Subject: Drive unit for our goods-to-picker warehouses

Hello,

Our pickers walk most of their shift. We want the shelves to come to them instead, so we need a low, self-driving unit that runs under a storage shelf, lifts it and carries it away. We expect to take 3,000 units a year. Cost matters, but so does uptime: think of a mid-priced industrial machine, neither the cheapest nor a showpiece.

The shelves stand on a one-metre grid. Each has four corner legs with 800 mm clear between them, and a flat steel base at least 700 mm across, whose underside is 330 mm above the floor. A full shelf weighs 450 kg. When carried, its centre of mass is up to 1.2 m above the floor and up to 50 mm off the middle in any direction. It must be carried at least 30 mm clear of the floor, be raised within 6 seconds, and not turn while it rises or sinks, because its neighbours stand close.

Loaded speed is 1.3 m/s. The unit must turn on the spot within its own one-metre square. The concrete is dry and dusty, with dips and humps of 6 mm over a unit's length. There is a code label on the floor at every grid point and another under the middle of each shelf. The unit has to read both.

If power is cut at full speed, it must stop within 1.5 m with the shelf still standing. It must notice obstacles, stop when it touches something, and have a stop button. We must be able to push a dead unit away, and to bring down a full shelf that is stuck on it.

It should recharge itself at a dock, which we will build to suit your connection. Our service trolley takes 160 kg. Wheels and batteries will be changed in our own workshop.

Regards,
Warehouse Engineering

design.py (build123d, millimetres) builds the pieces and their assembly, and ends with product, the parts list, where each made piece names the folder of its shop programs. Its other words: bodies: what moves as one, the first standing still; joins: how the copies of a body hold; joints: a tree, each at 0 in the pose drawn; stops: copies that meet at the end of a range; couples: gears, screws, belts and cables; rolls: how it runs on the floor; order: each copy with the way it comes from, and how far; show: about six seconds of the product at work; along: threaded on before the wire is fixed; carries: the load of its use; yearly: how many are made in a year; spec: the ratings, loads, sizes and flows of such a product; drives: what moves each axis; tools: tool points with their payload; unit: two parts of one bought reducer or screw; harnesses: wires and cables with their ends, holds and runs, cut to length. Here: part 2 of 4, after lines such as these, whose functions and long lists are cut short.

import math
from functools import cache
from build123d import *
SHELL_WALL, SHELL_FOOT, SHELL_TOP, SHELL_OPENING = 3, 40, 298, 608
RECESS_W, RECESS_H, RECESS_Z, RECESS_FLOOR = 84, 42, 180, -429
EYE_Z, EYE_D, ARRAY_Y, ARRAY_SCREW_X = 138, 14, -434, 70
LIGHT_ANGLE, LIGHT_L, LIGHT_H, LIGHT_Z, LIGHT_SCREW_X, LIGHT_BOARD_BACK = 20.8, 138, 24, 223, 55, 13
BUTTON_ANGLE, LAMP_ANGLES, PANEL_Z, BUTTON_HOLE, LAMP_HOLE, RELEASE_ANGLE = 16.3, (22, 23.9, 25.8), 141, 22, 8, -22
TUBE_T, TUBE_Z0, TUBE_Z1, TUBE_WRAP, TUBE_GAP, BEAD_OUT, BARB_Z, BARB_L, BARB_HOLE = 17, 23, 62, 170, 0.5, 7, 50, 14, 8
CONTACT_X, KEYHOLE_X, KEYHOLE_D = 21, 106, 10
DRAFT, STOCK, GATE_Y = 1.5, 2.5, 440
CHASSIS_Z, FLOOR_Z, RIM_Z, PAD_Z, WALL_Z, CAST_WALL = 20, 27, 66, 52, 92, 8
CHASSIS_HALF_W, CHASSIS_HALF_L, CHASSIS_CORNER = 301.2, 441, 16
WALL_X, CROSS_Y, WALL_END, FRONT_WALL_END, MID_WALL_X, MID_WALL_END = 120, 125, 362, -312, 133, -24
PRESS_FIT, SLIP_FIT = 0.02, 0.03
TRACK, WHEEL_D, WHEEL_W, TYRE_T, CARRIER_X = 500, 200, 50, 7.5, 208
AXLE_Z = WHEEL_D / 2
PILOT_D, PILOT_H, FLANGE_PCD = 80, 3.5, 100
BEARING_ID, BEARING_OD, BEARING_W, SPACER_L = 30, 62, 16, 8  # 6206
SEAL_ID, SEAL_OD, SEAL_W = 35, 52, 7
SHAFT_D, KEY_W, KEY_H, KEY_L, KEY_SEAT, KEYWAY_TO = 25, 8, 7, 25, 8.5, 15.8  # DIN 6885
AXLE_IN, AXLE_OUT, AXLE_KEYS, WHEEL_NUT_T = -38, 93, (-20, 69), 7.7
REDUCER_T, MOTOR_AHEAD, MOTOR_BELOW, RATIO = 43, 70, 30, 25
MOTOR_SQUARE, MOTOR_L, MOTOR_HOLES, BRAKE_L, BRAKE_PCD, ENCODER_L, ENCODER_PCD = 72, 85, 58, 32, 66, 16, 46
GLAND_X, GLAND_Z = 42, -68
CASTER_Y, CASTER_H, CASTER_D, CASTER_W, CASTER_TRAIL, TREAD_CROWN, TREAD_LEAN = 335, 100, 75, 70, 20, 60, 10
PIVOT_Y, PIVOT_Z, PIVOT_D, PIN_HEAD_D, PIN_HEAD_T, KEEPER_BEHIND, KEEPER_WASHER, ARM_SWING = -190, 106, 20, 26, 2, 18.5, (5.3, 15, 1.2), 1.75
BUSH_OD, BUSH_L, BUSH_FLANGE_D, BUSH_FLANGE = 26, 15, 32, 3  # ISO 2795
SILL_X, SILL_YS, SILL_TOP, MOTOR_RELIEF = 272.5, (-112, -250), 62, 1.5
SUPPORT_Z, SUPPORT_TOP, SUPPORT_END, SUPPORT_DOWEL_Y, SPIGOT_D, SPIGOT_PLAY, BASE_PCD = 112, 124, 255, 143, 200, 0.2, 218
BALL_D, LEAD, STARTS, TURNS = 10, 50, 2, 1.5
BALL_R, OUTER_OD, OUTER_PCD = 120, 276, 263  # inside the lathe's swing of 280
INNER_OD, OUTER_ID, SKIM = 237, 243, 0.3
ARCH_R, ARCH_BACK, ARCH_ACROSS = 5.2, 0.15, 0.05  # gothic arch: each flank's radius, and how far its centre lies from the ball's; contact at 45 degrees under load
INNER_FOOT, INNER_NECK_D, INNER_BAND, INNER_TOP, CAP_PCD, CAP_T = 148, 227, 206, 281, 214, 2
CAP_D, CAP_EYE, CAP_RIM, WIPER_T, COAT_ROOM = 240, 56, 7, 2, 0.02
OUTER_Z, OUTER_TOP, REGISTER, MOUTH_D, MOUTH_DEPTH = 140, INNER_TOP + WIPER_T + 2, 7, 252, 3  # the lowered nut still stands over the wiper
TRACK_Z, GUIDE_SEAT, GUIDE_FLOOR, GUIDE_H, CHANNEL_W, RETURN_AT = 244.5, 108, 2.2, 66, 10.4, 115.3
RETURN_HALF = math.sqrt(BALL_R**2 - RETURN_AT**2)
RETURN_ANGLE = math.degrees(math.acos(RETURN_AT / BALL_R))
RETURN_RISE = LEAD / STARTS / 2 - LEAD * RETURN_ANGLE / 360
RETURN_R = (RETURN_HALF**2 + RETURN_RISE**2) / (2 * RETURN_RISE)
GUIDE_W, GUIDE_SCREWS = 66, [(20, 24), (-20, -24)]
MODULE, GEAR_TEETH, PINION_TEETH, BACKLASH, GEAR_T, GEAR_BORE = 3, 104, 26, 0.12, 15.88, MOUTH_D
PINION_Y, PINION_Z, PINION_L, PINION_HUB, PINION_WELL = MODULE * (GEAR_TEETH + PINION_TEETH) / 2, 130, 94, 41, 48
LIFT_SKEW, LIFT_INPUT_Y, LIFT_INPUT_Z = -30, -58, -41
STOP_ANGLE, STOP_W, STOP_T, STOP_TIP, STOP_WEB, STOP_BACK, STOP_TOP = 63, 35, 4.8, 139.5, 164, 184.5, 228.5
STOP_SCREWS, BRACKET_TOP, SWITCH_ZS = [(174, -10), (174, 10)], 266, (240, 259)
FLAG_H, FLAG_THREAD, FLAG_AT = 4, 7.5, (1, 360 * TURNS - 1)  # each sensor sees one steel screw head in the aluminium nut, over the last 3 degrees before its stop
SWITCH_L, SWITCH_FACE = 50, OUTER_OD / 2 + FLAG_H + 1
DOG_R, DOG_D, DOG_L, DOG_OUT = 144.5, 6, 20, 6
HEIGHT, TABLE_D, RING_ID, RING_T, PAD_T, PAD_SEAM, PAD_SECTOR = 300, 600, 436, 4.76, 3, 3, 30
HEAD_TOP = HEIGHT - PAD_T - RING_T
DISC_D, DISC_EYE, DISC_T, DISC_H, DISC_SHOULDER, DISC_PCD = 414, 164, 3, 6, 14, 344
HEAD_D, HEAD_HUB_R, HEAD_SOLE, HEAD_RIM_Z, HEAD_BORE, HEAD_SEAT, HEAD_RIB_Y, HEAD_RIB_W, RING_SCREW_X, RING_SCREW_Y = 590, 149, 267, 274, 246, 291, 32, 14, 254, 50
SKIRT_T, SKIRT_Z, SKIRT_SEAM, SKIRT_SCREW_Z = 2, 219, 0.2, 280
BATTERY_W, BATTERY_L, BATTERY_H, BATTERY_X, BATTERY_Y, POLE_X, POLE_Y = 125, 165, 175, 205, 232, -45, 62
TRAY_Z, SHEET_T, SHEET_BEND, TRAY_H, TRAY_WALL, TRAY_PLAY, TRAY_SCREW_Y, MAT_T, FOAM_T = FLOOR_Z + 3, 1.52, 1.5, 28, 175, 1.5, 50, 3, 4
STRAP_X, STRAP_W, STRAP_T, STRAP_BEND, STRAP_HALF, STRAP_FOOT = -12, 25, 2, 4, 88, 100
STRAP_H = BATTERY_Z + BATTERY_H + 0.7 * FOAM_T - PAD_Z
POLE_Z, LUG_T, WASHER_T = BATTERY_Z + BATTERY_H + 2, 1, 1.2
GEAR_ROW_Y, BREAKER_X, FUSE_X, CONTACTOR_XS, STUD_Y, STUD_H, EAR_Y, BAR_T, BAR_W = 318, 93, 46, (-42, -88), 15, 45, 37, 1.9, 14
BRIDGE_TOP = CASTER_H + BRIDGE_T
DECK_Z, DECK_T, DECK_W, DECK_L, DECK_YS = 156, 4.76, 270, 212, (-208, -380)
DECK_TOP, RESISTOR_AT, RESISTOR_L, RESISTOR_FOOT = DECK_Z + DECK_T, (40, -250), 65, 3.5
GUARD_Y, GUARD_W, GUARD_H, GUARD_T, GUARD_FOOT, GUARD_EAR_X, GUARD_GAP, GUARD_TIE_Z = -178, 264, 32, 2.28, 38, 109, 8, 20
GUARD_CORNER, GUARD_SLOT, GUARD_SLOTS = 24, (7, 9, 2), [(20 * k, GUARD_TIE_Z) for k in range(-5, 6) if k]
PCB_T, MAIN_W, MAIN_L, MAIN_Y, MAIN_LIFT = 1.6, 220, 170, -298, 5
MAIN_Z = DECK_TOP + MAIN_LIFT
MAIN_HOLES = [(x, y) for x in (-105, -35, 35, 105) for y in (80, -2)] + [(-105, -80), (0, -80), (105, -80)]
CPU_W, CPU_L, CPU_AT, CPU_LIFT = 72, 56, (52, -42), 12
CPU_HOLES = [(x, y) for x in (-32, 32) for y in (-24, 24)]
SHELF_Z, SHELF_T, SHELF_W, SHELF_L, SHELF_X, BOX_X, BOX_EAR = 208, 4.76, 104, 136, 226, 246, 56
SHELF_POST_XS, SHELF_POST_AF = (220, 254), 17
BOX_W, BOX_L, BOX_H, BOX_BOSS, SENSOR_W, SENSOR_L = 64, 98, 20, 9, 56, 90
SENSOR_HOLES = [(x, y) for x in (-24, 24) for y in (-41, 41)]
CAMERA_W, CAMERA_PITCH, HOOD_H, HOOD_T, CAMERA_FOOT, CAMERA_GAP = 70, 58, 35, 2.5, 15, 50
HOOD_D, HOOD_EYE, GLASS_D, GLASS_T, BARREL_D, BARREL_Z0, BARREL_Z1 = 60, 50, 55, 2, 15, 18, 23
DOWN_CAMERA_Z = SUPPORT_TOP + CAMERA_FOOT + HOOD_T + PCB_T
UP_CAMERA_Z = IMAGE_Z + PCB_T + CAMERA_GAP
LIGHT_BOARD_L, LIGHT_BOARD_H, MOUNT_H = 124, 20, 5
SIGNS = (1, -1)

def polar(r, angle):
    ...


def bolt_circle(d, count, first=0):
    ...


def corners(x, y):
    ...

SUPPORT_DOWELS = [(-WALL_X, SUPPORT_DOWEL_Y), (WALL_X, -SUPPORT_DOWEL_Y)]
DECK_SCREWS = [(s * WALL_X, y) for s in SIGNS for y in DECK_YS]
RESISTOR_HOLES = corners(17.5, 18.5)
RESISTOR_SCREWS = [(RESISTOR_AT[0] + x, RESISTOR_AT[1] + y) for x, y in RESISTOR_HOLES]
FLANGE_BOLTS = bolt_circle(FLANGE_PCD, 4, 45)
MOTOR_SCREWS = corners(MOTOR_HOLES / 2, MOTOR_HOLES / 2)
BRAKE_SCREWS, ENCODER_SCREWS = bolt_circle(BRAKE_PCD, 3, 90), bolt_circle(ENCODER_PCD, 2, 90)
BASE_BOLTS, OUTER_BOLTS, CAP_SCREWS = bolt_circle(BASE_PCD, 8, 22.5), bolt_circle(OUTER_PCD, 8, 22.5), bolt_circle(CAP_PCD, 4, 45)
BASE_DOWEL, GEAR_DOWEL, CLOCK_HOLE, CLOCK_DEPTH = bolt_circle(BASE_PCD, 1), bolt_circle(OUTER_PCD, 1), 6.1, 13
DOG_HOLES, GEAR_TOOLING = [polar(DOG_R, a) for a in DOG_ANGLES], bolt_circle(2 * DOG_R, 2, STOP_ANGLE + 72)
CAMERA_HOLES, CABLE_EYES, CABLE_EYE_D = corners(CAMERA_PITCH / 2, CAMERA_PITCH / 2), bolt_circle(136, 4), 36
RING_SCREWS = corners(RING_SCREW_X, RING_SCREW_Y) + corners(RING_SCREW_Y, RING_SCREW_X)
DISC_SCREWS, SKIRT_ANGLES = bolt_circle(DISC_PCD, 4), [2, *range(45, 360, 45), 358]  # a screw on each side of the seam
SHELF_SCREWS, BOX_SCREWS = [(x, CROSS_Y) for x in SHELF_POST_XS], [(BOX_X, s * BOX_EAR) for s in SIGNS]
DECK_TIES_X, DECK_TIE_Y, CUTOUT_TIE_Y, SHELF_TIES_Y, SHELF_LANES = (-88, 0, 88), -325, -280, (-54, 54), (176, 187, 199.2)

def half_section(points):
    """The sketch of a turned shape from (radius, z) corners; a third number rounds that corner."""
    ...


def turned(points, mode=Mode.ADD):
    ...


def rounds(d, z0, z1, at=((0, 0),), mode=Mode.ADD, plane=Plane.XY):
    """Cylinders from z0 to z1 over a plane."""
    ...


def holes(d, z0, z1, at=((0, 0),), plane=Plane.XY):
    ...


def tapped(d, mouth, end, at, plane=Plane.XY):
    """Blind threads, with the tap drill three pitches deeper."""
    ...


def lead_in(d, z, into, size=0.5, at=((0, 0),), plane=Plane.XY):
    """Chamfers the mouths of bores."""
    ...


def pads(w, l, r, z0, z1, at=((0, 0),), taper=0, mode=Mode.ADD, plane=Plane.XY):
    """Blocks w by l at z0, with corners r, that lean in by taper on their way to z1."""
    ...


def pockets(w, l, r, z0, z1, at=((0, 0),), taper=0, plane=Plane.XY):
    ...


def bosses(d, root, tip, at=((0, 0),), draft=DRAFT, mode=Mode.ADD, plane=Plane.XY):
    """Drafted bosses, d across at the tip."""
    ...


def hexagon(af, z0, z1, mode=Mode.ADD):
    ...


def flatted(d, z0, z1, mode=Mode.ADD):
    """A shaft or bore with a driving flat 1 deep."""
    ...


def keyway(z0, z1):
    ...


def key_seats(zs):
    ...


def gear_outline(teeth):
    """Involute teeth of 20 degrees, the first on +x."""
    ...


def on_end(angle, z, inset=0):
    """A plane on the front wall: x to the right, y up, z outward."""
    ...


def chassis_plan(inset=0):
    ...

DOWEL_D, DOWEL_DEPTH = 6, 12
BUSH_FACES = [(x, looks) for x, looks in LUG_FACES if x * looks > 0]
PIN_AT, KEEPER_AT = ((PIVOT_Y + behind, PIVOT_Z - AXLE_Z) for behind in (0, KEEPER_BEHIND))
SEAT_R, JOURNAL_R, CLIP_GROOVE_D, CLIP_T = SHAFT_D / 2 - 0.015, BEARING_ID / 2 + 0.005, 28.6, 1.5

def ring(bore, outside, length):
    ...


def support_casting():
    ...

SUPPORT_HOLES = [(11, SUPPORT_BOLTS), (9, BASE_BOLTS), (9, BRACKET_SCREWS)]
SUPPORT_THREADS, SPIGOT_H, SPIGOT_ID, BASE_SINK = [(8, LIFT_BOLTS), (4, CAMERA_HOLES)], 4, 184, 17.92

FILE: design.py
MOTOR_BAY, MOTOR_BAYS = (110, 30, 10), [(s * 99, -MOTOR_AHEAD) for s in SIGNS]  # the wheel motors rise into these
DOWEL_SLOT, DOWEL_SLOT_L = Plane((*SUPPORT_DOWELS[1], SUPPORT_Z), x_dir=(*SUPPORT_DOWELS[1], 0)), 7


def make_lift_support():
    top = SUPPORT_TOP + SPIGOT_H
    with BuildPart() as p:
        add(support_casting())
        pads(600, 2 * SUPPORT_END, 0, SUPPORT_Z, SUPPORT_TOP, mode=Mode.INTERSECT)
        r = (SPIGOT_D - SPIGOT_PLAY) / 2
        turned([(SPIGOT_ID / 2, SUPPORT_TOP), (r, SUPPORT_TOP), (r, top - 0.5), (r - 0.5, top), (SPIGOT_ID / 2, top)])
        for d, at in [*SUPPORT_HOLES, *SUPPORT_THREADS, (DOWEL_D + SLIP_FIT, SUPPORT_DOWELS), (DOWEL_D - PRESS_FIT, BASE_DOWEL), (PILOT_D, [(0, PINION_Y)])]:
            holes(d, SUPPORT_Z, SUPPORT_TOP, at)
        pockets(*MOTOR_BAY, SUPPORT_Z, SUPPORT_Z + MOTOR_RELIEF, MOTOR_BAYS)
        with BuildSketch(DOWEL_SLOT):  # the second dowel only clocks it
            SlotOverall(DOWEL_SLOT_L, DOWEL_D + SLIP_FIT)
        extrude(amount=SUPPORT_TOP - SUPPORT_Z, mode=Mode.SUBTRACT)
        lead_in(DOWEL_D + SLIP_FIT, SUPPORT_Z, 1, 1, SUPPORT_DOWELS)
        bosses(9, SUPPORT_Z, SUPPORT_Z + (BASE_SINK - 9) / 2, BASE_BOLTS, 45, Mode.SUBTRACT)
    return p.part


def arch_half(depth):
    """Half the track's width, at a depth beyond the balls' centres."""
    return math.sqrt(ARCH_R**2 - (depth + ARCH_BACK) ** 2) - ARCH_ACROSS


def arch_depth(half):
    return math.sqrt(ARCH_R**2 - (half + ARCH_ACROSS) ** 2) - ARCH_BACK


def ball_grooves(side, z0, z1):
    """Cuts both starts of the right-hand ball track; side is 1 in the outer member, -1 in the inner."""
    first = TRACK_Z - LEAD * math.ceil((TRACK_Z - z0 + BALL_D) / LEAD)
    with BuildSketch(Plane.XZ, mode=Mode.PRIVATE) as section:
        with BuildLine():
            lower, upper = (ThreePointArc(*[(BALL_R + side * depth, s * arch_half(depth)) for depth in (0.5, 3.5, arch_depth(0))], mode=Mode.PRIVATE) for s in SIGNS)
            add([lower, upper])
            Line(lower @ 0, upper @ 0)
        make_face()
    one_turn = Solid.sweep(section.sketch.face(), Wire(Edge.make_helix(LEAD, LEAD, BALL_R)), is_frenet=True)
    for start in range(STARTS):
        for k in range(math.ceil((z1 + BALL_D - first) / LEAD) + 1):
            add(Pos(0, 0, first + (k - 0.25) * LEAD) * Rot(0, 0, 360 * start / STARTS - 90) * one_turn, mode=Mode.SUBTRACT, clean=False)


GUIDE_PLANES = [Plane((s * GUIDE_SEAT, 0, TRACK_Z), x_dir=(0, s, 0), z_dir=(s, 0, 0)) for s in SIGNS]


def make_inner_screw():
    r, neck, bore = INNER_OD / 2, INNER_NECK_D / 2, SPIGOT_D / 2
    with BuildPart() as p:
        turned([(bore, INNER_FOOT + 20), (neck, INNER_FOOT + 20), (neck, INNER_BAND - 10), (r + SKIM, INNER_BAND + 2 * SKIM),
                (r + SKIM, INNER_BAND + 3), (r, INNER_BAND + 3), (r, INNER_TOP), (bore, INNER_TOP)])
        ball_grooves(-1, INNER_BAND - 10, INNER_TOP)
        turned([(bore + 0.5, SUPPORT_TOP), (r, SUPPORT_TOP), (r, INNER_FOOT), (neck, INNER_FOOT + 5), (neck, INNER_FOOT + 20), (bore, INNER_FOOT + 20), (bore, SUPPORT_TOP + 0.5)])
        for plane in GUIDE_PLANES:
            pockets(GUIDE_W + 0.3, GUIDE_H + 0.3, 4.5, 0, 15, plane=plane)
            holes(3, -12, 0, GUIDE_SCREWS, plane)
        tapped(8, SUPPORT_TOP, SUPPORT_TOP + 16, BASE_BOLTS)
        holes(CLOCK_HOLE, SUPPORT_TOP, SUPPORT_TOP + CLOCK_DEPTH, BASE_DOWEL)
        tapped(4, INNER_TOP, INNER_TOP - 10, CAP_SCREWS)
    return p.part


FLAG_PLANES = [Plane((*polar((OUTER_OD - SPIGOT_PLAY) / 2, STOP_ANGLE - at), z - LEAD * at / 360), z_dir=(*polar(1, STOP_ANGLE - at), 0)) for z, at in zip(SWITCH_ZS, FLAG_AT)]


def make_outer_screw():
    r, bore = (OUTER_OD - SPIGOT_PLAY) / 2, OUTER_ID / 2
    with BuildPart() as p:
        turned([(MOUTH_D / 2, OUTER_Z), (r - 0.5, OUTER_Z), (r, OUTER_Z + 0.5), (r, OUTER_TOP - 0.5), (r - 0.5, OUTER_TOP), (bore + 1, OUTER_TOP),
                (bore, OUTER_TOP - 1), (bore, OUTER_Z + MOUTH_DEPTH)])
        ball_grooves(1, OUTER_Z, OUTER_TOP)
        tapped(6, OUTER_Z, OUTER_Z + 14, OUTER_BOLTS)
        holes(CLOCK_HOLE, OUTER_Z, OUTER_Z + CLOCK_DEPTH, GEAR_DOWEL)
        tapped(6, OUTER_TOP, OUTER_TOP - 14, OUTER_BOLTS)
        for plane in FLAG_PLANES:
            tapped(6, 0, -FLAG_THREAD, [(0, 0)], plane)
    return p.part


def make_wiper():
    """Felt that fills the nut's bore, with a lobe in each start of its track."""
    edge = [(OUTER_ID / 2 + f * (BALL_R + arch_depth(WIPER_T / 2 + 0.2) - OUTER_ID / 2)) for f in (0, 0.4, 0.7, 0.9, 1)]
    flank = [(r, 360 * (arch_half(r - BALL_R) - WIPER_T / 2) / LEAD) for r in edge]
    first = 360 * (INNER_TOP + WIPER_T / 2 - TRACK_Z) / LEAD
    with BuildPart() as p:
        with BuildSketch():
            with BuildLine():
                for lobe in (first, first + 180):
                    for side in SIGNS:
                        for span in (flank[:3], flank[2:]):
                            ThreePointArc(*[polar(r, lobe + side * half) for r, half in span])
                    ThreePointArc(*[polar(edge[-1], lobe + s * flank[-1][1]) for s in (-1, 0, 1)])
                    ThreePointArc(*[polar(edge[0], lobe + 90 + s * (90 - flank[0][1])) for s in (-1, 0, 1)])
            make_face()
        extrude(amount=WIPER_T)
        holes(CAP_EYE, 0, WIPER_T)
        holes(4.5, 0, WIPER_T, CAP_SCREWS)
    return p.part


def return_point(f):
    """Across and up on the S that leads the balls back over a land, for f from -1 to 1."""
    angle = (1 - abs(f)) * math.asin(RETURN_HALF / RETURN_R)
    return math.copysign(RETURN_HALF - RETURN_R * math.sin(angle), f), -math.copysign(RETURN_RISE - RETURN_R * (1 - math.cos(angle)), f)


def ball_centres():
    """Two closed circuits of a turn and 75 balls each, which leave a ball's length free: the balls that carry, and those in the returns."""
    loaded, returning = [], []
    for side, count in zip(SIGNS, (32, 31)):
        for z in (TRACK_Z - LEAD / 4, TRACK_Z + LEAD / 4):
            returning += [(side * RETURN_AT, side * t, z + up) for t, up in (return_point(2 * k / 7 - 1) for k in range(1, 7))]
            angles = [RETURN_ANGLE + (180 - 2 * RETURN_ANGLE) * k / (count - 1) for k in range(count)]
            loaded += [(*polar(side * BALL_R, a), z + LEAD * (a - 90) / 360) for a in angles]
    return {"Ball": loaded, "Return ball": returning}


def make_ball_guide():
    sweep_angle, half = math.degrees(math.asin(RETURN_HALF / RETURN_R)), CHANNEL_W / 2
    with BuildPart(mode=Mode.PRIVATE) as bend:
        for s in SIGNS:
            revolve(half_section([(RETURN_R + s * x, z) for x, z in ((half, 1), (half + 2, 1), (half + 1.8, 11), (half + 0.2, 11))]), Axis.Z, sweep_angle)
    with BuildPart() as p:
        pads(GUIDE_W, GUIDE_H, 4.5, 0, GUIDE_FLOOR)
        for y in (-LEAD / 4, LEAD / 4):
            add([Pos(0, y) * Rot(0, 0, a) * Pos(-RETURN_HALF, RETURN_RISE - RETURN_R) * Rot(0, 0, 90 - sweep_angle) * bend.part for a in (0, 180)])
        pads(GUIDE_W, GUIDE_H, 4.5, 0, 12, taper=1, mode=Mode.INTERSECT)
        rounds(INNER_OD, -GUIDE_H, GUIDE_H, [(0, -GUIDE_SEAT)], Mode.INTERSECT, Plane.XZ)
        holes(3.4, 0, GUIDE_FLOOR, GUIDE_SCREWS)
    return p.part


def make_ring_gear():
    with BuildPart() as p:
        extrude(gear_outline(GEAR_TEETH), GEAR_T, dir=(0, 0, 1))
        holes(GEAR_BORE, 0, GEAR_T)
        holes(OUTER_OD, GEAR_T - REGISTER, GEAR_T)
        holes(6.6, 0, GEAR_T, OUTER_BOLTS)
        holes(DOG_D - PRESS_FIT, 0, GEAR_T, DOG_HOLES + GEAR_DOWEL)
        holes(DOG_D, 0, GEAR_T, GEAR_TOOLING)
    return p.part


def make_pinion():
    with BuildPart() as p:
        extrude(gear_outline(PINION_TEETH), PINION_L, dir=(0, 0, 1))
        holes(SHAFT_D, 0, PINION_HUB)
        holes(PINION_WELL, PINION_HUB, PINION_L)
        lead_in(SHAFT_D, 0, 1)
        keyway(0, PINION_HUB)
    return p.part


def folded(points, thickness, radius, width, plane):
    """A strip bent along the corners of its middle line."""
    with BuildSketch(plane, mode=Mode.PRIVATE) as s:
        with BuildLine(mode=Mode.PRIVATE) as line:
            FilletPolyline(points, radius=radius + thickness / 2)
        trace(line.edges(), thickness)
    extrude(s.sketch, width / 2, both=True)


def make_stop_bracket():
    with BuildPart() as p:
        pads(STOP_BACK - STOP_TIP, STOP_W, 0, SUPPORT_TOP, BRACKET_TOP, [((STOP_BACK + STOP_TIP) / 2, 0)])
        pockets(2 * STOP_WEB, STOP_W, 0, SUPPORT_TOP + STOP_T, STOP_TOP - STOP_T)
        pockets(2 * STOP_WEB, STOP_W, 0, STOP_TOP, BRACKET_TOP)
        tapped(8, SUPPORT_TOP, SUPPORT_TOP + 16, STOP_SCREWS)
        holes(8, STOP_WEB, STOP_BACK, [(0, z) for z in SWITCH_ZS], Plane.YZ)
    return p.part


def make_screw_cap():
    """A dish that keeps what falls through the turntable's eye."""
    r, eye = CAP_D / 2, CAP_EYE / 2
    with BuildPart() as p:
        turned([(eye, 0), (r, 0), (r - 0.2, CAP_RIM), (r - 1.8, CAP_RIM), (r - 2, CAP_T, 1), (eye + 0.1, CAP_T)])
        holes(4.5, 0, CAP_T, CAP_SCREWS)
    return p.part


def make_camera_hood():
    with BuildPart() as p:
        pads(CAMERA_W, CAMERA_W, 5, 0, HOOD_T)
        bosses(HOOD_D, 0, HOOD_H, draft=2)
        bosses(HOOD_D - 2 * HOOD_T, 0, HOOD_H - 3.5, draft=2, mode=Mode.SUBTRACT)
        holes(HOOD_EYE, 0, HOOD_H)
        holes(GLASS_D + 0.2, HOOD_H - GLASS_T, HOOD_H)
        holes(4.3, 0, HOOD_T, CAMERA_HOLES)
    return p.part


BAFFLE_BORE = [(BARREL_D / 2, BARREL_Z0), (BARREL_D / 2, BARREL_Z1), (9.5, HOOD_H - GLASS_T)]


def make_lens_baffle():
    """It closes the gap between lens and window, so that the glass can't mirror the LEDs into the lens."""
    with BuildPart() as p:
        turned(BAFFLE_BORE + [(r + 1.5, z) for r, z in BAFFLE_BORE[::-1]])
    return p.part


# ---- Turntable
@cache
def head_casting():
    top, web, sole, rim = HEAD_TOP + STOCK, HEAD_TOP - 6, HEAD_SOLE, HEAD_D / 2
    with BuildSketch() as windows:
        Circle(rim - 14)
        Circle(RING_ID / 2 + 8, mode=Mode.SUBTRACT)
        Circle(DISC_D / 2 - 8)
        Circle(HEAD_HUB_R + 7, mode=Mode.SUBTRACT)
        for turn in (0, 90):
            Rectangle(HEAD_D, 2 * RING_SCREW_Y + 24, rotation=turn, mode=Mode.SUBTRACT)
        fillet(windows.vertices(), 8)
    with BuildPart() as p:
        turned([(HEAD_BORE / 2 - STOCK, top), (rim + STOCK, top), (rim + 2, HEAD_RIM_Z), (rim - 8, HEAD_RIM_Z), (rim - 8.5, web, 3), (HEAD_HUB_R + 1, web, 3),
                (HEAD_HUB_R, sole), (HEAD_BORE / 2 - 1.5, sole)])
        extrude(Pos(0, 0, web) * windows.sketch, top - web + 1, taper=3, mode=Mode.SUBTRACT)
        pads(162, HEAD_RIB_W, 2, web + 1, HEAD_RIM_Z - 4, corners(207, HEAD_RIB_Y), DRAFT)
        pads(HEAD_RIB_W, 162, 2, web + 1, HEAD_RIM_Z - 4, corners(HEAD_RIB_Y, 207), DRAFT)
    return p.part


def on_rim(angle):
    return Plane((*polar(HEAD_D / 2, angle), SKIRT_SCREW_Z), z_dir=(*polar(1, angle), 0))


def make_head_carrier():
    with BuildPart() as p:
        add(head_casting())
        rounds(HEAD_D, OUTER_Z, HEAD_TOP, mode=Mode.INTERSECT)
        holes(HEAD_BORE, OUTER_Z, HEAD_TOP)
        holes(OUTER_OD, OUTER_Z, OUTER_TOP)
        holes(OUTER_OD, HEAD_SEAT, HEAD_TOP)
        holes(6.6, OUTER_TOP, HEAD_SEAT, OUTER_BOLTS)
        holes(5, HEAD_RIM_Z, HEAD_TOP, RING_SCREWS)
        holes(4, HEAD_RIM_Z, HEAD_TOP, DISC_SCREWS)
        for angle in SKIRT_ANGLES:
            holes(4, -11, 0, plane=on_rim(angle))
    return p.part


def countersunk(d, head, top, at):
    holes(d, 0, top, at)
    bosses(d, top, top - (head - d) / 2, at, 45, Mode.SUBTRACT)


def make_turntable_ring():
    with BuildPart() as p:
        add(ring(RING_ID, TABLE_D, RING_T))
        countersunk(5.5, 11.2, RING_T, RING_SCREWS)
    return p.part


def make_pad():
    r0, r1 = RING_ID / 2 + 1, TABLE_D / 2 - 1
    with BuildPart() as p:
        turned([(r0, 0), (r1, 0), (r1 - 1, PAD_T), (r0 + 1, PAD_T)])
        for r in (r0 + 14, r1 - 14):
            turned([(r - 1.5, PAD_T), (r - 1, PAD_T - 1), (r + 1, PAD_T - 1), (r + 1.5, PAD_T)], Mode.SUBTRACT)
        for angle in range(PAD_SECTOR - 90, 90, PAD_SECTOR):
            pockets(r1 - r0, 3, 0, PAD_T, PAD_T - 1, [((r0 + r1) / 2, 0)], 25, Plane.XY.rotated((0, 0, angle)))
        split(bisect_by=Plane.YZ.offset(PAD_SEAM / 2))
        holes(12, 0, PAD_T, RING_SCREWS)
    return p.part


def make_centre_disc():
    """A raised panel, blended down to its rim and into the camera's eye, with its screws in wells."""
    r0, r1, under = DISC_EYE / 2, DISC_D / 2, DISC_H - DISC_T
    with BuildPart() as p:
        turned([(r0, -6), (r0 + DISC_T, -6), (r0 + DISC_T + 0.4, under, 8), (r1 - DISC_SHOULDER - 0.5, under, 17), (r1 - 5, 0), (r1, 0), (r1, 2, 1.5),
                (r1 - DISC_SHOULDER, DISC_H, 20), (r0 + 0.5, DISC_H, 11)])
        bosses(14, under + 1, 0, DISC_SCREWS)
        bosses(9, DISC_H, DISC_T, DISC_SCREWS, mode=Mode.SUBTRACT)
        holes(5, 0, DISC_T, DISC_SCREWS)
    return p.part


def make_skirt():
    r = HEAD_D / 2
    with BuildPart() as p:
        revolve(Rot(0, 0, SKIRT_SEAM / 2) * half_section([(r, SKIRT_Z), (r + SKIRT_T, SKIRT_Z), (r + SKIRT_T, HEAD_TOP - 0.5), (r, HEAD_TOP - 0.5)]), Axis.Z, 360 - SKIRT_SEAM)
        for angle in SKIRT_ANGLES:
            holes(5, -1, SKIRT_T + 1, plane=on_rim(angle))
    return p.part


# ---- Battery and board mounts
TRAY_W, TRAY_L = BATTERY_W + 2 * TRAY_PLAY + SHEET_T, BATTERY_L + 2 * TRAY_PLAY + SHEET_T
TRAY_CORNER = 2 * SHEET_BEND + SHEET_T + 4


def make_battery_tray():
    """The tall inboard wall carries the cables, which stay when the battery is changed."""
    with BuildPart() as p:
        for span, width, high, plane in ((TRAY_W, TRAY_L, TRAY_WALL, Plane.XZ), (TRAY_L, TRAY_W, TRAY_H, Plane.YZ)):
            folded([(-span / 2, high), (-span / 2, SHEET_T / 2), (span / 2, SHEET_T / 2), (span / 2, TRAY_H)], SHEET_T, SHEET_BEND, width - TRAY_CORNER, plane)
        holes(5.5, 0, SHEET_T, [(0, s * TRAY_SCREW_Y) for s in SIGNS])
    return p.part


def make_battery_mat():
    with BuildPart() as p:
        pads(BATTERY_W - 2, BATTERY_L - 2, 6, 0, MAT_T)
        holes(12, 0, MAT_T, [(0, s * TRAY_SCREW_Y) for s in SIGNS])
    return p.part


STRAP_SIDE = [(STRAP_HALF, STRAP_H + STRAP_T / 2), (STRAP_HALF, STRAP_T / 2), (STRAP_FOOT + 8, STRAP_T / 2)]

STRAP_LINE = [(-y, z) for y, z in STRAP_SIDE[::-1]] + STRAP_SIDE


def make_battery_strap():
    with BuildPart() as p:
        folded(STRAP_LINE, STRAP_T, STRAP_BEND, STRAP_W, Plane.YZ)
        holes(7, 0, STRAP_T, [(0, s * STRAP_FOOT) for s in SIGNS])
    return p.part


def make_strap_pad():
    with BuildPart() as p:
        pads(STRAP_W - 2, BATTERY_L - 15, 3, 0, FOAM_T)
    return p.part


BAR_XS = (BREAKER_X, FUSE_X, *CONTACTOR_XS)


def make_busbar():
    with BuildPart() as p:
        pads(BAR_XS[0] - BAR_XS[-1] + BAR_W + 2, BAR_W, 4, 0, BAR_T, [((BAR_XS[0] + BAR_XS[-1]) / 2, 0)])
        holes(6.6, 0, BAR_T, [(x, 0) for x in BAR_XS])
    return p.part


def deck_blank():
    with BuildPart() as p:
        pads(DECK_W, DECK_L, 8, 0, DECK_T, [(0, MAIN_Y)])
        holes(6.6, 0, DECK_T, DECK_SCREWS)
        pockets(12, 5, 2, 0, DECK_T, [(x, MAIN_Y - DECK_L / 2 + 7.5) for x in DECK_TIES_X])
        pockets(5, 12, 2, 0, DECK_T, [(s * (DECK_W / 2 - 7.5), DECK_TIE_Y) for s in SIGNS] + [(DECK_W / 2 - 7.5, CUTOUT_TIE_Y)])
        pockets(44, 20, 6, 0, DECK_T, [(DECK_W / 2, RESISTOR_AT[1])])  # for the brake resistor's leads
    return p.part


def make_board_deck():
    with BuildPart() as p:
        add(deck_blank())
        holes(3, 0, DECK_T, [(x, MAIN_Y + y) for x, y in MAIN_HOLES])
        holes(4, 0, DECK_T, RESISTOR_SCREWS)
    return p.part


def make_cable_guard():
    web = GUARD_Y + GUARD_T / 2
    with BuildPart() as p:
        folded([(GUARD_Y - GUARD_FOOT, GUARD_T / 2), (web, GUARD_T / 2), (web, GUARD_H)], GUARD_T, GUARD_T, GUARD_W, Plane.YZ)
        chamfer(p.edges().filter_by(Axis.Y).group_by(Axis.Z)[-1], GUARD_CORNER)
        pockets(2 * GUARD_EAR_X, 100, 0, 0, GUARD_GAP, [(0, GUARD_Y)])
        pockets(*GUARD_SLOT, -GUARD_Y - GUARD_T, -GUARD_Y, GUARD_SLOTS, plane=Plane.XZ)
        holes(6.6, 0, GUARD_T, DECK_SCREWS[::2])
    return p.part


def shelf_blank():
    with BuildPart() as p:
        with BuildSketch() as plan:
            with Locations((SHELF_X, 0)):
                Rectangle(SHELF_W, SHELF_L)
            with Locations((sum(SHELF_POST_XS) / 2, CROSS_Y / 2)):
                Rectangle(SHELF_POST_XS[1] - SHELF_POST_XS[0] + 22, CROSS_Y + 22)
            fillet(plan.vertices(), 6)
        extrude(amount=SHELF_T)
        holes(6.6, 0, SHELF_T, SHELF_SCREWS)
        pockets(5, 12, 2, 0, SHELF_T, [(SHELF_X - SHELF_W / 2 + x, y) for x in (6.5, 19.5, 31) for y in SHELF_TIES_Y])
    return p.part


def make_wheel_shelf():
    with BuildPart() as p:
        add(shelf_blank())
        holes(4, 0, SHELF_T, BOX_SCREWS)
    return p.part


def make_shelf_post():
    with BuildPart() as p:
        hexagon(SHELF_POST_AF, 0, SHELF_Z - PAD_Z)
        tapped(6, 0, 14, [(0, 0)])
        tapped(6, SHELF_Z - PAD_Z, SHELF_Z - PAD_Z - 14, [(0, 0)])
    return p.part


def make_sensor_box():
    with BuildPart() as p:
        pads(BOX_W, BOX_L, 4, 0, BOX_H, taper=1)
        pads(16, 2 * BOX_EAR + 12, 5, 0, 2.5)
        pockets(BOX_W - 4.4, BOX_L - 4.4, 2, BOX_H, 2.5, taper=1)
        bosses(6, 2, BOX_BOSS, SENSOR_HOLES, 1)
        holes(2.3, 2, BOX_BOSS, SENSOR_HOLES)
        holes(4.5, 0, 2.5, [(0, s * BOX_EAR) for s in SIGNS])
    return p.part


def bare_board(w, l, hole, at):
    with BuildPart() as p:
        pads(w, l, 0, 0, PCB_T)
        holes(hole, 0, PCB_T, at)
    return p.part


CPU_POSTS = [(CPU_AT[0] + x, CPU_AT[1] + y) for x, y in CPU_HOLES]
HEADER_PITCH, STACK_X = 2.54, 31
STACK_AT, STACK_PINS = (CPU_AT[0] + STACK_X, CPU_AT[1]), [(s * HEADER_PITCH / 2, k * HEADER_PITCH) for s in SIGNS for k in range(-5, 6)]
LIGHT_HOLES = [(s * LIGHT_SCREW_X, 0) for s in SIGNS]
LENS_W, PRESSURE_SENSORS = 18, [(8, -30), (8, 30)]
MOTOR_SOCKETS, FEED_SOCKET, ETHERNET_X = [(70, 66), (-70, 66), (0, 66)], (-100, -17), -23.7
SOCKET_PEGS = [(x + s * half, y - 2.3) for half, sockets in ((8, MOTOR_SOCKETS), (6.2, [FEED_SOCKET])) for x, y in sockets for s in SIGNS]
# The nets of the plugs, pin by pin
AXES = ("L", "R", "LIFT")
PHASE_NETS = {a: [f"{a}_U", f"{a}_W", f"{a}_V"] for a in AXES}
ENCODER_LINES, BRAKE_RAILS = "ABZUVW", dict(zip(AXES, ("WHEEL_24V", "WHEEL_24V", "STOP_24V")))
FEEDBACK_NETS = {a: ["+5V_EXT", "GND", *[f"{a}_ENC_{line}" for line in ENCODER_LINES], BRAKE_RAILS[a], f"{a}_BRAKE"] for a in AXES}
COIL_NETS, DUMP_NETS, CUTOUT_NETS, RELEASE_NETS = ["MAIN_24V", "MAIN_COIL", "+24V_EXT", "CHARGE_COIL"], ["DUMP", "VM"], ["STOP_24V", "MAIN_24V"], ["RELEASE", "GND"]
ARRAY_NETS, LIGHT_NETS = ["+5V_EXT", "GND", "BUS_A", "BUS_B"], ["+24V_EXT", "LIGHT"]
REAR_NETS = ARRAY_NETS + 2 * LIGHT_NETS + RELEASE_NETS
FRONT_NETS = ARRAY_NETS + 2 * LIGHT_NETS + ["STOP_FEED", "STOP_24V", "STOP_OPEN", "GND"] + [net for k in (1, 2, 3) for net in ("+24V_EXT", f"LAMP{k}")]
SENSOR_NETS = ARRAY_NETS + LIGHT_NETS + ["BUMP", "RELEASE_24V"]
LIMIT_NETS = ["+24V_EXT", "GND", "HOME", "+24V_EXT", "GND", "TOP"]
IMAGE_NETS = ["+5V_EXT", "GND", "CAM_A", "CAM_B", "TRIGGER"]
VIDEO_NETS = ["+5V", "GND", "VIDEO_P", "VIDEO_N", "SCL", "SDA", "EXPOSE"]
PIXEL_MHZ = 25


def make_main_board():
    with BuildPart() as p:
        add(bare_board(MAIN_W, MAIN_L, 3.2, MAIN_HOLES + CPU_POSTS + SOCKET_PEGS))
        holes(1, 0, PCB_T, STACK_PINS, Plane((*STACK_AT, 0)))
    return p.part


def make_processor_board():
    return bare_board(CPU_W, CPU_L, 3.2, CPU_HOLES + [(ETHERNET_X + 0.2, s * 5.7) for s in SIGNS])


def make_sensor_board():
    return bare_board(SENSOR_W, SENSOR_L, 3.2, SENSOR_HOLES)


def make_camera_board():
    return bare_board(CAMERA_W, CAMERA_W, 4.3, CAMERA_HOLES)


def make_image_board():
    return bare_board(CAMERA_W, CAMERA_W, 4.3, CAMERA_HOLES)


def make_light_board():
    return bare_board(LIGHT_BOARD_L, LIGHT_BOARD_H, 3.2, LIGHT_HOLES)


# ---- Bought drive units; each has its mounting face on z = 0
def make_motor_case():
    with BuildPart() as p:
        pads(MOTOR_SQUARE, MOTOR_SQUARE, 6, -8, 0)
        turned([(7.1, 2.5), (25, 2.5), (25, 0), (35, 0), (35, 10 - MOTOR_L), (37.5, 9 - MOTOR_L), (37.5, -MOTOR_L), (5.1, -MOTOR_L), (5.1, -40), (7.1, -40)])
        holes(14.2, -40, 3)
        holes(37, 13.9 - MOTOR_L, -13.9)
        holes(5.5, -8, 0, MOTOR_SCREWS)
        holes(10, -MOTOR_L, -8, MOTOR_SCREWS)
        holes(4, -MOTOR_L, 10 - MOTOR_L, BRAKE_SCREWS)
        rounds(14, 33, GLAND_X, [(0, GLAND_Z)], plane=Plane.YZ)
    return p.part


def make_motor_rotor():
    with BuildPart() as p:
        turned([(0, 3), (7, 3), (7, -14), (18, -14), (18, 14 - MOTOR_L), (5, 14 - MOTOR_L), (5, -MOTOR_L), (0, -MOTOR_L)])
        flatted(14, 3, 26)
        flatted(10, -MOTOR_L - BRAKE_L - 11, -MOTOR_L)
    return p.part


def make_brake_body():
    with BuildPart() as p:
        turned([(9.5, -5.7), (38, -5.7), (38, -9.7), (36.5, -9.7), (36.5, -10.5), (38, -10.5), (38, -BRAKE_L), (5.5, -BRAKE_L), (5.5, -15), (9.5, -15)])
        rounds(7, -6, 0, BRAKE_SCREWS)
        holes(4.3, -BRAKE_L, 0, BRAKE_SCREWS)
        holes(3, -BRAKE_L, 7 - BRAKE_L, ENCODER_SCREWS)
    return p.part


def make_brake_disc():
    with BuildPart() as p:
        turned([(0, -0.1), (28.5, -0.1), (28.5, -5.6), (9, -5.6), (9, -14), (0, -14)])
        flatted(10, -15, 0, Mode.SUBTRACT)
    return p.part


def make_encoder_body():
    with BuildPart() as p:
        rounds(36, -ENCODER_L, 0)
        pads(12, ENCODER_PCD + 8, 4, -2.5, 0)
        pads(12, 22, 1, -ENCODER_L, 0, [(20, 0)])
        holes(28, -12, -4)
        holes(10.4, -5, 0)
        holes(3.3, -3, 0, ENCODER_SCREWS)
    return p.part


def make_encoder_disc():
    with BuildPart() as p:
        turned([(0, -4.2), (7.5, -4.2), (7.5, -9), (13, -9), (13, -10), (0, -10)])
        flatted(10, -11, 0, Mode.SUBTRACT)
    return p.part


def motor_seat(plane):
    holes(50, 0, 3, plane=plane)
    holes(22.2, 0, 36, plane=plane)
    holes(5, 0, 10, MOTOR_SCREWS, plane)


def offset_reducer(side):
    motor = (-side * MOTOR_AHEAD, -MOTOR_BELOW)
    with BuildPart() as p:
        with BuildSketch() as s:
            Circle(58)
            with Locations(motor):
                RectangleRounded(MOTOR_SQUARE, MOTOR_SQUARE, 6)
        extrude(amount=-REDUCER_T)
        turned([(27.5, 0), (PILOT_D / 2 - 0.02, 0), (PILOT_D / 2 - 0.02, PILOT_H), (27.5, PILOT_H)])
        holes(40.2, -REDUCER_T, 0)
        holes(106, -31.1, -14.9)
        holes(49, -31.1, -14.9, [motor])
        holes(8, -14, 0, FLANGE_BOLTS)
        motor_seat(Plane((*motor, -REDUCER_T)))
    return p.part


def make_reducer_output():
    with BuildPart() as p:
        rounds(40, 1 - REDUCER_T, -2)
        rounds(104, -31, -15)
        holes(SHAFT_D, -REDUCER_T, 0)
        keyway(-REDUCER_T, 0)
    return p.part


def make_reducer_input():
    with BuildPart() as p:
        rounds(22, 4, 35)
        rounds(47, 12, 28)
        flatted(14, 3, 27, Mode.SUBTRACT)
    return p.part


LIFT_MOTOR_FACE = Plane((0, LIFT_INPUT_Y, LIFT_INPUT_Z), x_dir=(1, 0, 0), z_dir=(0, 1, 0))
PINION_SEAT = PINION_Z - SUPPORT_Z
LIFT_SHAFT_END = PINION_SEAT + PINION_HUB - 1


def make_lift_reducer():
    with BuildPart() as p:
        pads(90, 90, 10, -10, 0)
        turned([(0, 4), (PILOT_D / 2 - 0.02, 4), (PILOT_D / 2 - 0.02, 0), (40, 0), (40, -72, 6), (0, -72)])
        rounds(48, 0, 40, plane=LIFT_MOTOR_FACE)
        pads(MOTOR_SQUARE, MOTOR_SQUARE, 6, 0, 11, plane=LIFT_MOTOR_FACE)
        motor_seat(LIFT_MOTOR_FACE)
        holes(30.2, 13.9, 24.1, plane=LIFT_MOTOR_FACE)
        holes(32.2, -66.1, 4)
        holes(70, -29.8, -17.9)
        holes(9, -10, 0, FLANGE_BOLTS)
    return p.part


def make_lift_reducer_output():
    with BuildPart() as p:
        turned([(0, -66), (16, -66), (16, -29.6), (34, -29.6), (34, -18), (16, -18), (16, PINION_SEAT), (SEAT_R, PINION_SEAT), (SEAT_R, LIFT_SHAFT_END - 1),
                (SEAT_R - 1, LIFT_SHAFT_END), (0, LIFT_SHAFT_END)])
        key_seats([PINION_SEAT + PINION_HUB / 2])
        holes(8, LIFT_SHAFT_END - 20, LIFT_SHAFT_END)
    return p.part


def make_lift_reducer_input():
    with BuildPart() as p:
        rounds(22, 4, 35.8)
        rounds(30, 14, 24)
        flatted(14, 3, 27, Mode.SUBTRACT)
    return p.part


def make_bearing_outer():
    with BuildPart() as p:
        turned([(20.1, 0.6), (26, 0.6), (26, 0), (BEARING_OD / 2, 0, 1), (BEARING_OD / 2, BEARING_W, 1), (26, BEARING_W), (26, BEARING_W - 0.6), (20.1, BEARING_W - 0.6)])
    return p.part


def make_shaft_seal():
    with BuildPart() as p:
        turned([(SEAL_OD / 2, 0), (SEAL_OD / 2, SEAL_W), (19, SEAL_W), (SEAL_ID / 2, 3), (SEAL_ID / 2, 2), (20, 1), (21, 5), (24, 5), (24, 0)])
    return p.part


def make_wheel_nut():
    with BuildPart() as p:
        add(ring(20, 32, WHEEL_NUT_T))
        pockets(4, 4, 0, 0, WHEEL_NUT_T, bolt_circle(32, 4))
    return p.part


def make_key():
    with BuildPart() as p:
        with BuildSketch():
            SlotOverall(KEY_L, KEY_W)
        extrude(amount=KEY_H)
        chamfer(p.faces().filter_by(Plane.XY).edges(), 0.3)
    return p.part


def circlip(groove, outside, thick):
    with BuildPart() as p:
        add(ring(groove, outside, thick))
        pockets(outside, 3, 0, 0, thick, [(outside / 2, 0)])
    return p.part


def make_pivot_bush():
    with BuildPart() as p:
        nose = BUSH_FLANGE - BUSH_L
        turned([(PIVOT_D / 2, nose), (BUSH_OD / 2 - 0.5, nose), (BUSH_OD / 2, nose + 1), (BUSH_OD / 2, 0), (BUSH_FLANGE_D / 2, 0), (BUSH_FLANGE_D / 2, BUSH_FLANGE),
                (PIVOT_D / 2, BUSH_FLANGE)])
        lead_in(PIVOT_D, BUSH_FLANGE, -1)
        lead_in(PIVOT_D, nose, 1)
    return p.part


def make_caster_stem():
    with BuildPart() as p:
        turned([(0, 79), (12, 79), (12, 83), (9, 83), (9, 90), (30, 90), (30, CASTER_H, 2), (8, CASTER_H), (8, CASTER_H + 41), (0, CASTER_H + 41)])
    return p.part


def make_caster_fork():
    with BuildPart() as p:
        with BuildSketch(Plane.YZ) as s:
            Polygon((-24, 78), (CASTER_TRAIL - 10, 23), (CASTER_TRAIL + 16, 23), (28, 78), align=None)
            fillet(s.vertices().sort_by(Axis.Y)[:2], 10)
        extrude(amount=5, both=True)
        turned([(0, 76.5), (32, 76.5), (32, 89.95), (9.05, 89.95), (9.05, 83.05), (12.05, 83.05), (12.05, 78.95), (0, 78.95)])
        holes(12.1, -6, 6, [(CASTER_TRAIL, CASTER_D / 2)], Plane.YZ)
    return p.part


def make_caster_wheels():
    """The treads are hard and crowned, so that they swivel under a full shelf when the unit turns on the spot."""
    inner, side, lean = 5.1, CASTER_W / 2, math.radians(TREAD_LEAN)
    peak = CASTER_D / 2 + TREAD_CROWN * (1 / math.cos(lean) - 1)
    edge = peak - (side - inner) / 2 * math.tan(lean)
    half = [(6, inner), (edge, inner, 3), (peak, (inner + side) / 2, TREAD_CROWN), (edge, side, 3), (27, side), (25, side - 5), (11, side - 5), (11, side), (0, side)]
    with BuildPart() as p:
        turned(half + [(r, -z, *more) for r, z, *more in half[::-1]])
    return p.part


# ---- Bought electrics
def make_battery():
    poles = [(POLE_X, s * POLE_Y) for s in SIGNS]
    with BuildPart() as p:
        pads(BATTERY_W - 1, BATTERY_L - 1, 4, 0, BATTERY_H - 20)
        pads(BATTERY_W, BATTERY_L, 4, BATTERY_H - 20, BATTERY_H)
        rounds(14, BATTERY_H, BATTERY_H + 2, poles)
        holes(5, BATTERY_H - 9, BATTERY_H + 2, poles)
    return p.part


STUDS = [(0, s * STUD_Y) for s in SIGNS]


def switchgear(width):
    """A moulded body on a foot, with two M6 studs on top."""
    pads(min(width, 30), 2 * EAR_Y + 14, 6, 0, 5)
    pads(width, 54, 8, 0, STUD_H - 2)
    rounds(13, STUD_H - 2, STUD_H, STUDS)
    rounds(6, STUD_H, STUD_H + 11, STUDS)
    holes(5.5, 0, 5, [(0, s * EAR_Y) for s in SIGNS])


def make_contactor():
    with BuildPart() as p:
        switchgear(40)
        pads(30, 3, 1, STUD_H - 2, STUD_H + 10)
    return p.part


def make_disconnect():
    with BuildPart() as p:
        switchgear(44)
        barrel = [(KEYHOLE_X - BREAKER_X, PANEL_Z - BRIDGE_TOP)]
        rounds(12, -112, -20, barrel, plane=Plane.XZ)
        pockets(6, 6, 0, -112, -98, barrel, plane=Plane.XZ)
    return p.part


def make_fuse():
    with BuildPart() as p:
        switchgear(28)
        pads(16, 12, 2, STUD_H - 2, STUD_H + 5)
    return p.part


POLE_FUSE_Y, POLE_FUSE_W = 26, 24


def make_pole_fuse():
    with BuildPart() as p:
        pads(14, POLE_FUSE_Y + 14, 6, 0, LUG_T, [(0, POLE_FUSE_Y / 2)])
        pads(POLE_FUSE_W, 30, 3, 0, 22, [(0, POLE_FUSE_Y)])
        holes(5.3, 0, LUG_T)
    return p.part


def make_pole_cap():
    with BuildPart() as p:
        turned([(0, 0), (9, 0), (9, 6, 2), (0, 6)])
        hexagon(8, 0, 3.5, Mode.SUBTRACT)
    return p.part


def make_brake_resistor():
    with BuildPart() as p:
        pads(RESISTOR_L, 47, 2, 0, RESISTOR_FOOT)
        pads(RESISTOR_L, 26, 2, 0, 24)
        holes(4.4, 0, RESISTOR_FOOT, RESISTOR_HOLES)
    return p.part


def make_release_socket():
    with BuildPart() as p:
        turned([(0, -18), (LAMP_HOLE / 2, -18), (LAMP_HOLE / 2, 0), (5.5, 0), (5.5, 2), (2.9, 2), (2.9, -8), (1, -8), (1, 0), (0, 0)])
    return p.part


AERIAL_YS = (-30, 30)


def make_radio():
    with BuildPart() as p:
        pads(56, 92, 4, 0, 24)
        pads(20, 2 * BOX_EAR + 12, 4, 0, 2.5)
        holes(6.35, 20, 28, [(y, 12) for y in AERIAL_YS], Plane.YZ)
        holes(4.5, 0, 2.5, [(0, s * BOX_EAR) for s in SIGNS])
    return p.part


def make_antenna():
    with BuildPart() as p:
        rounds(6.35, -13, -6, plane=Plane.YZ)
        rounds(8, -6, 0, plane=Plane.YZ)
        turned([(0, -5), (4.8, -5, 2), (4.8, 20), (3.8, 38, 2.5), (0, 38)])
    return p.part


def make_thermistor():
    with BuildPart() as p:
        pads(12, 20, 2, 0, 5)
    return p.part


def make_limit_switch():
    with BuildPart() as p:
        rounds(8, 0, SWITCH_L)
    return p.part


def make_obstacle_sensor():
    with BuildPart() as p:
        pads(2 * ARRAY_SCREW_X + 10, 16, 3, -3, 0)
        pads(124, 22, 3, -14, 0)
        turned([(0, 0), (EYE_D / 2 - 0.3, 0), (EYE_D / 2 - 0.3, 12, 3), (0, 12)])
        rounds(10, 0, 4, [(x, 0) for x in (-48, -24, 24, 48)])
        holes(3.2, -3, 0, [(s * ARRAY_SCREW_X, 0) for s in SIGNS])
    return p.part


def make_stop_button():
    with BuildPart() as p:
        turned([(0, -22), (9, -22), (9, -12), (BUTTON_HOLE / 2, -12), (BUTTON_HOLE / 2, 0), (14, 0), (14, 2, 1), (11, 2), (11, 6, 3), (0, 6)])
    return p.part


def make_lamp():
    with BuildPart() as p:
        turned([(0, -18), (LAMP_HOLE / 2, -18), (LAMP_HOLE / 2, 0), (5.5, 0), (5.5, 3, 2.5), (0, 3)])
    return p.part


def along_rim(section, wrap, mode=Mode.ADD):
    """Sweeps (out, z) corners round the front of the chassis, as far back as wrap."""
    rim = chassis_plan() & Pos(0, -wrap - 200, CHASSIS_Z) * Face.make_rect(1000, 400)
    path = Wire(rim.edges().sort_by(Axis.Y)[:-1])
    out = (path % 0).cross(Vector(0, 0, 1))
    start = Plane(path @ 0, x_dir=out * math.copysign(1, out.dot(path @ 0)), z_dir=(0, 0, 1))
    leaning = [(u - (z - CHASSIS_Z) * math.tan(math.radians(DRAFT)), z - CHASSIS_Z, *r) for u, z, *r in section]
    sweep(start * half_section(leaning), path, mode=mode)


def make_air_tube():
    """One chamber: the strip presses its upper half, and its bead stands out under the strip."""
    nose, ledge = TUBE_T + BEAD_OUT, SHELL_FOOT - 1
    with BuildPart() as p:
        along_rim([(0.02, TUBE_Z0), (nose, TUBE_Z0, 7), (nose, ledge, 6), (TUBE_T, ledge), (TUBE_T, TUBE_Z1, 7), (0.02, TUBE_Z1)], TUBE_WRAP)
        rounds(3, CHASSIS_HALF_L - BARB_L, CHASSIS_HALF_L, [(0, BARB_Z)], plane=Plane.XZ)
        along_rim([(2, TUBE_Z0 + 2), (nose - 2, TUBE_Z0 + 2, 5), (nose - 2, ledge - 2, 4), (TUBE_T - 2, ledge - 2), (TUBE_T - 2, TUBE_Z1 - 2, 5), (2, TUBE_Z1 - 2)], TUBE_WRAP + 5, Mode.SUBTRACT)
        holes(2, CHASSIS_HALF_L - BARB_L, CHASSIS_HALF_L + 4, [(0, BARB_Z)], Plane.XZ)
    return p.part


def make_window_glass():
    with BuildPart() as p:
        rounds(GLASS_D, 0, GLASS_T)
    return p.part


def make_camera_lens():
    with BuildPart() as p:
        pads(LENS_W, LENS_W, 1.5, 0, 6)
        turned([(0, 6), (7, 6), (7, 14), (6, 14), (6, BARREL_Z0), (BARREL_D / 2, BARREL_Z0), (BARREL_D / 2, BARREL_Z1), (4.5, BARREL_Z1), (4, 22), (0, 22)])
        pockets(LENS_W - 3, LENS_W - 3, 0.5, 0, 4.5)
    return p.part


def make_processor_socket():
    with BuildPart() as p:
        pads(2 * HEADER_PITCH, 11 * HEADER_PITCH, 0, 0, 8.5)
        pockets(1, 1, 0, 1.5, 8.5, STACK_PINS)
        rounds(0.7, -3, 0, STACK_PINS)
    return p.part


def make_gap_pad():
    with BuildPart() as p:
        pads(196, 26, 2, 0, MAIN_LIFT + 0.5)
    return p.part


def make_tie_mount():
    with BuildPart() as p:
        pads(19, 19, 2, 0, 1.5)
        pads(8, 10, 1, 1.5, MOUNT_H)
        pockets(8, 5, 0, 1.5, 3.5)
    return p.part


# ---- Fasteners
SOCKET = {3: (5.5, 2.5), 4: (7, 3), 5: (8.5, 4), 6: (10, 5), 8: (13, 6), 10: (16, 8)}
BUTTON = {3: (5.7, 1.65, 2), 4: (7.6, 2.2, 2.5), 5: (9.5, 2.75, 3), 6: (10.5, 3.3, 4)}


def shank(d, length):
    return [(d / 2, min(0.12 * d, 0.6) - length), (d / 2 - min(0.12 * d, 0.6), -length), (0, -length)]


@cache
def cap_screw(d, length):
    head, key = SOCKET[d]
    with BuildPart() as p:
        turned([(0, d), (head / 2 - d / 10, d), (head / 2, 0.9 * d), (head / 2, 0), (d / 2, 0), *shank(d, length)])
        hexagon(key, 0.45 * d, d, Mode.SUBTRACT)
    return p.part


@cache
def button_screw(d, length):
    head, high, key = BUTTON[d]
    with BuildPart() as p:
        turned([(0, high), (0.27 * head, high), (0.45 * head, 0.4 * high), (head / 2, 0.15 * high), (head / 2, 0), (d / 2, 0), *shank(d, length)])
        hexagon(key, 0.4 * high, high, Mode.SUBTRACT)
    return p.part


@cache
def sunk_screw(d, length):
    with BuildPart() as p:
        turned([(0, 0), (1.12 * d, 0), (d / 2, -0.62 * d), *shank(d, length)])
        hexagon(round(0.6 * d), -0.44 * d, 0, Mode.SUBTRACT)
    return p.part


@cache
def hex_screw(d, length, af, high):
    with BuildPart() as p:
        turned([(0, 0), (d / 2, 0), *shank(d, length)])
        hexagon(af, 0, high)
    return p.part


@cache
def tapping_screw(length):
    with BuildPart() as p:
        turned([(0, 2.4), (1.8, 2.4), (2.75, 1.4), (2.75, 0), (1.45, 0), (1.45, 2.3 - length), (0.3, -length), (0, -length)])
        for w, l in ((2.8, 0.6), (0.6, 2.8)):
            pockets(w, l, 0, 1.1, 2.4)
    return p.part


@cache
def make_post_stud():
    with BuildPart() as p:
        turned([(0, 0), (3, 0), *shank(6, 25)])
        hexagon(3, -3, 0, Mode.SUBTRACT)
    return p.part


@cache
def nut(d, af, high, collar=0):
    with BuildPart() as p:
        hexagon(af, 0, high)
        if collar:
            bosses(0.8 * af, high, high + collar, draft=19)
        holes(d, 0, high + collar)
    return p.part


@cache
def standoff(high):
    with BuildPart() as p:
        hexagon(7, 0, high)
        rounds(4, -10, 0)
        holes(4, high - 10, high)
    return p.part


@cache
def make_dowel():
    with BuildPart() as p:
        turned([(0, 0), (2.4, 0), (3, 0.6), (3, DOG_L - 0.6), (2.4, DOG_L), (0, DOG_L)])
    return p.part


def make_stop_dog():
    with BuildPart() as p:
        turned([(0, 0), (DOG_D / 2 - 0.32, 0), (DOG_D / 2, 1.2), (DOG_D / 2, DOG_L, 0.48), (0, DOG_L)])
    return p.part


def make_pole_washer():
    with BuildPart() as p:
        add(ring(5.6, 9.2, WASHER_T))
        pockets(4.6, 0.32, 0, -2.4, 2.4, plane=Plane((4.6, 0, WASHER_T / 2)).rotated((30, 0, 0)))
    return p.part


def make_ball():
    with BuildPart() as p:
        Sphere(BALL_D / 2)
    return p.part


# ---- Places
OVER, HALF_TURNS = Rot(180, 0, 0), [Rot(0, 0, 0), Rot(0, 0, 180)]
DRIVES = [turn * Plane((CARRIER_X, 0, AXLE_Z), x_dir=(0, 1, 0), z_dir=(1, 0, 0)).location for turn in HALF_TURNS]
LIFT_DRIVE = Pos(0, PINION_Y, SUPPORT_Z) * Rot(0, 0, LIFT_SKEW)
LIFT_SHAFT = Pos(0, PINION_Y, SUPPORT_Z)
MOTORS = [DRIVES[0] * Pos(-MOTOR_AHEAD, -MOTOR_BELOW, -REDUCER_T) * Rot(0, 0, 180), DRIVES[1] * Pos(MOTOR_AHEAD, -MOTOR_BELOW, -REDUCER_T), LIFT_DRIVE * LIFT_MOTOR_FACE.location]
BRAKES = [m * Pos(0, 0, -MOTOR_L) for m in MOTORS]
ENCODERS = [b * Pos(0, 0, -BRAKE_L) for b in BRAKES]
KEYS = [d * Pos(0, 0, z) for d in DRIVES for z in AXLE_KEYS] + [LIFT_SHAFT * Pos(0, 0, PINION_SEAT + PINION_HUB / 2)]
CASTERS = [Pos(0, -CASTER_Y), Pos(0, CASTER_Y)]
PIVOT = Pos(0, PIVOT_Y, PIVOT_Z)
PINS, KEEPERS = ([d * Pos(s * x, y) for d, s in zip(DRIVES, SIGNS)] for x, y in (PIN_AT, KEEPER_AT))
BUSHES = [PIVOT * Pos(x, 0) * Rot(0, 90 * looks, 0) for x, looks in BUSH_FACES]
SHELVES = [Pos(0, 0, SHELF_Z), Pos(0, 0, SHELF_Z + SHELF_T) * Rot(0, 180, 0)]
RESISTOR = Pos(*RESISTOR_AT, DECK_Z) * OVER
STOP = Rot(0, 0, STOP_ANGLE)
SWITCHES = [STOP * Pos(SWITCH_FACE, 0, z) * Plane.YZ.location for z in SWITCH_ZS]
BATTERIES = [Pos(x, y) * HALF_TURNS[x < 0] for x, y in corners(BATTERY_X, BATTERY_Y)]  # left rear, left front, right front, right rear
BOX, RADIO = (turn * Pos(BOX_X, 0, SHELF_Z + SHELF_T) for turn in HALF_TURNS)
MAIN = Pos(0, MAIN_Y, MAIN_Z)
CAMERAS = [Pos(0, 0, DOWN_CAMERA_Z) * Rot(0, 180, 0), Pos(0, 0, UP_CAMERA_Z)]
LIGHTS = [turn * on_end(s * LIGHT_ANGLE, LIGHT_Z).location for turn in HALF_TURNS for s in SIGNS]
ARRAYS = [turn * Pos(0, ARRAY_Y, EYE_Z) * Plane.XZ.location for turn in HALF_TURNS]
PORT = HALF_TURNS[1] * Pos(0, RECESS_FLOOR, RECESS_Z) * Plane.XZ.location
PANEL = [on_end(a, PANEL_Z).location for a in (BUTTON_ANGLE, *LAMP_ANGLES)]
RELEASE = HALF_TURNS[1] * on_end(RELEASE_ANGLE, PANEL_Z).location
CONTACTS = [(s * CONTACT_X, 0) for s in SIGNS]
BAR_STUDS, LUG_STUDS = ([(x, GEAR_ROW_Y + s * STUD_Y) for x in BAR_XS] for s in SIGNS)
POLES = [battery * Pos(POLE_X, s * POLE_Y, POLE_Z) for battery in BATTERIES for s in SIGNS]  # plus, then minus
LUG_TOPS = [pole * Pos(0, 0, lugs * LUG_T) for pole, lugs in zip(POLES, 7 * [1] + [3])]  # the last is the pack's minus
POLE_FUSES = [POLES[0], POLES[4]]  # on the pack's plus, and in the middle of the string
# Cable tie mounts: what each is stuck to, and where; the cable runs along its y
FLOOR_MOUNTS = {"front hose floor": (86, -406, -80), "rear hose floor": (86, 406, 80)}
SUPPORT_MOUNTS = {"cameras": (0, -108), "phases a": (40, 42), "phases b": (32, -42), "phases c": (22, -108), "feedback a": (-32, -42), "feedback b": (-22, -108)}
TRAY_MOUNTS = {"power a": (4, 60, 0), "power b": (3, -60, 0), "power c": (3, 60, 0), "limits": (1, -60, 0), "link": (2, 60, 0), "radio a": (3, -60, 1), "radio b": (3, 45, 1),
               "rear hose a": (1, 45, 1), "rear hose b": (1, -60, 1), "front hose a": (2, -45, 1), "front hose b": (2, 60, 1)}
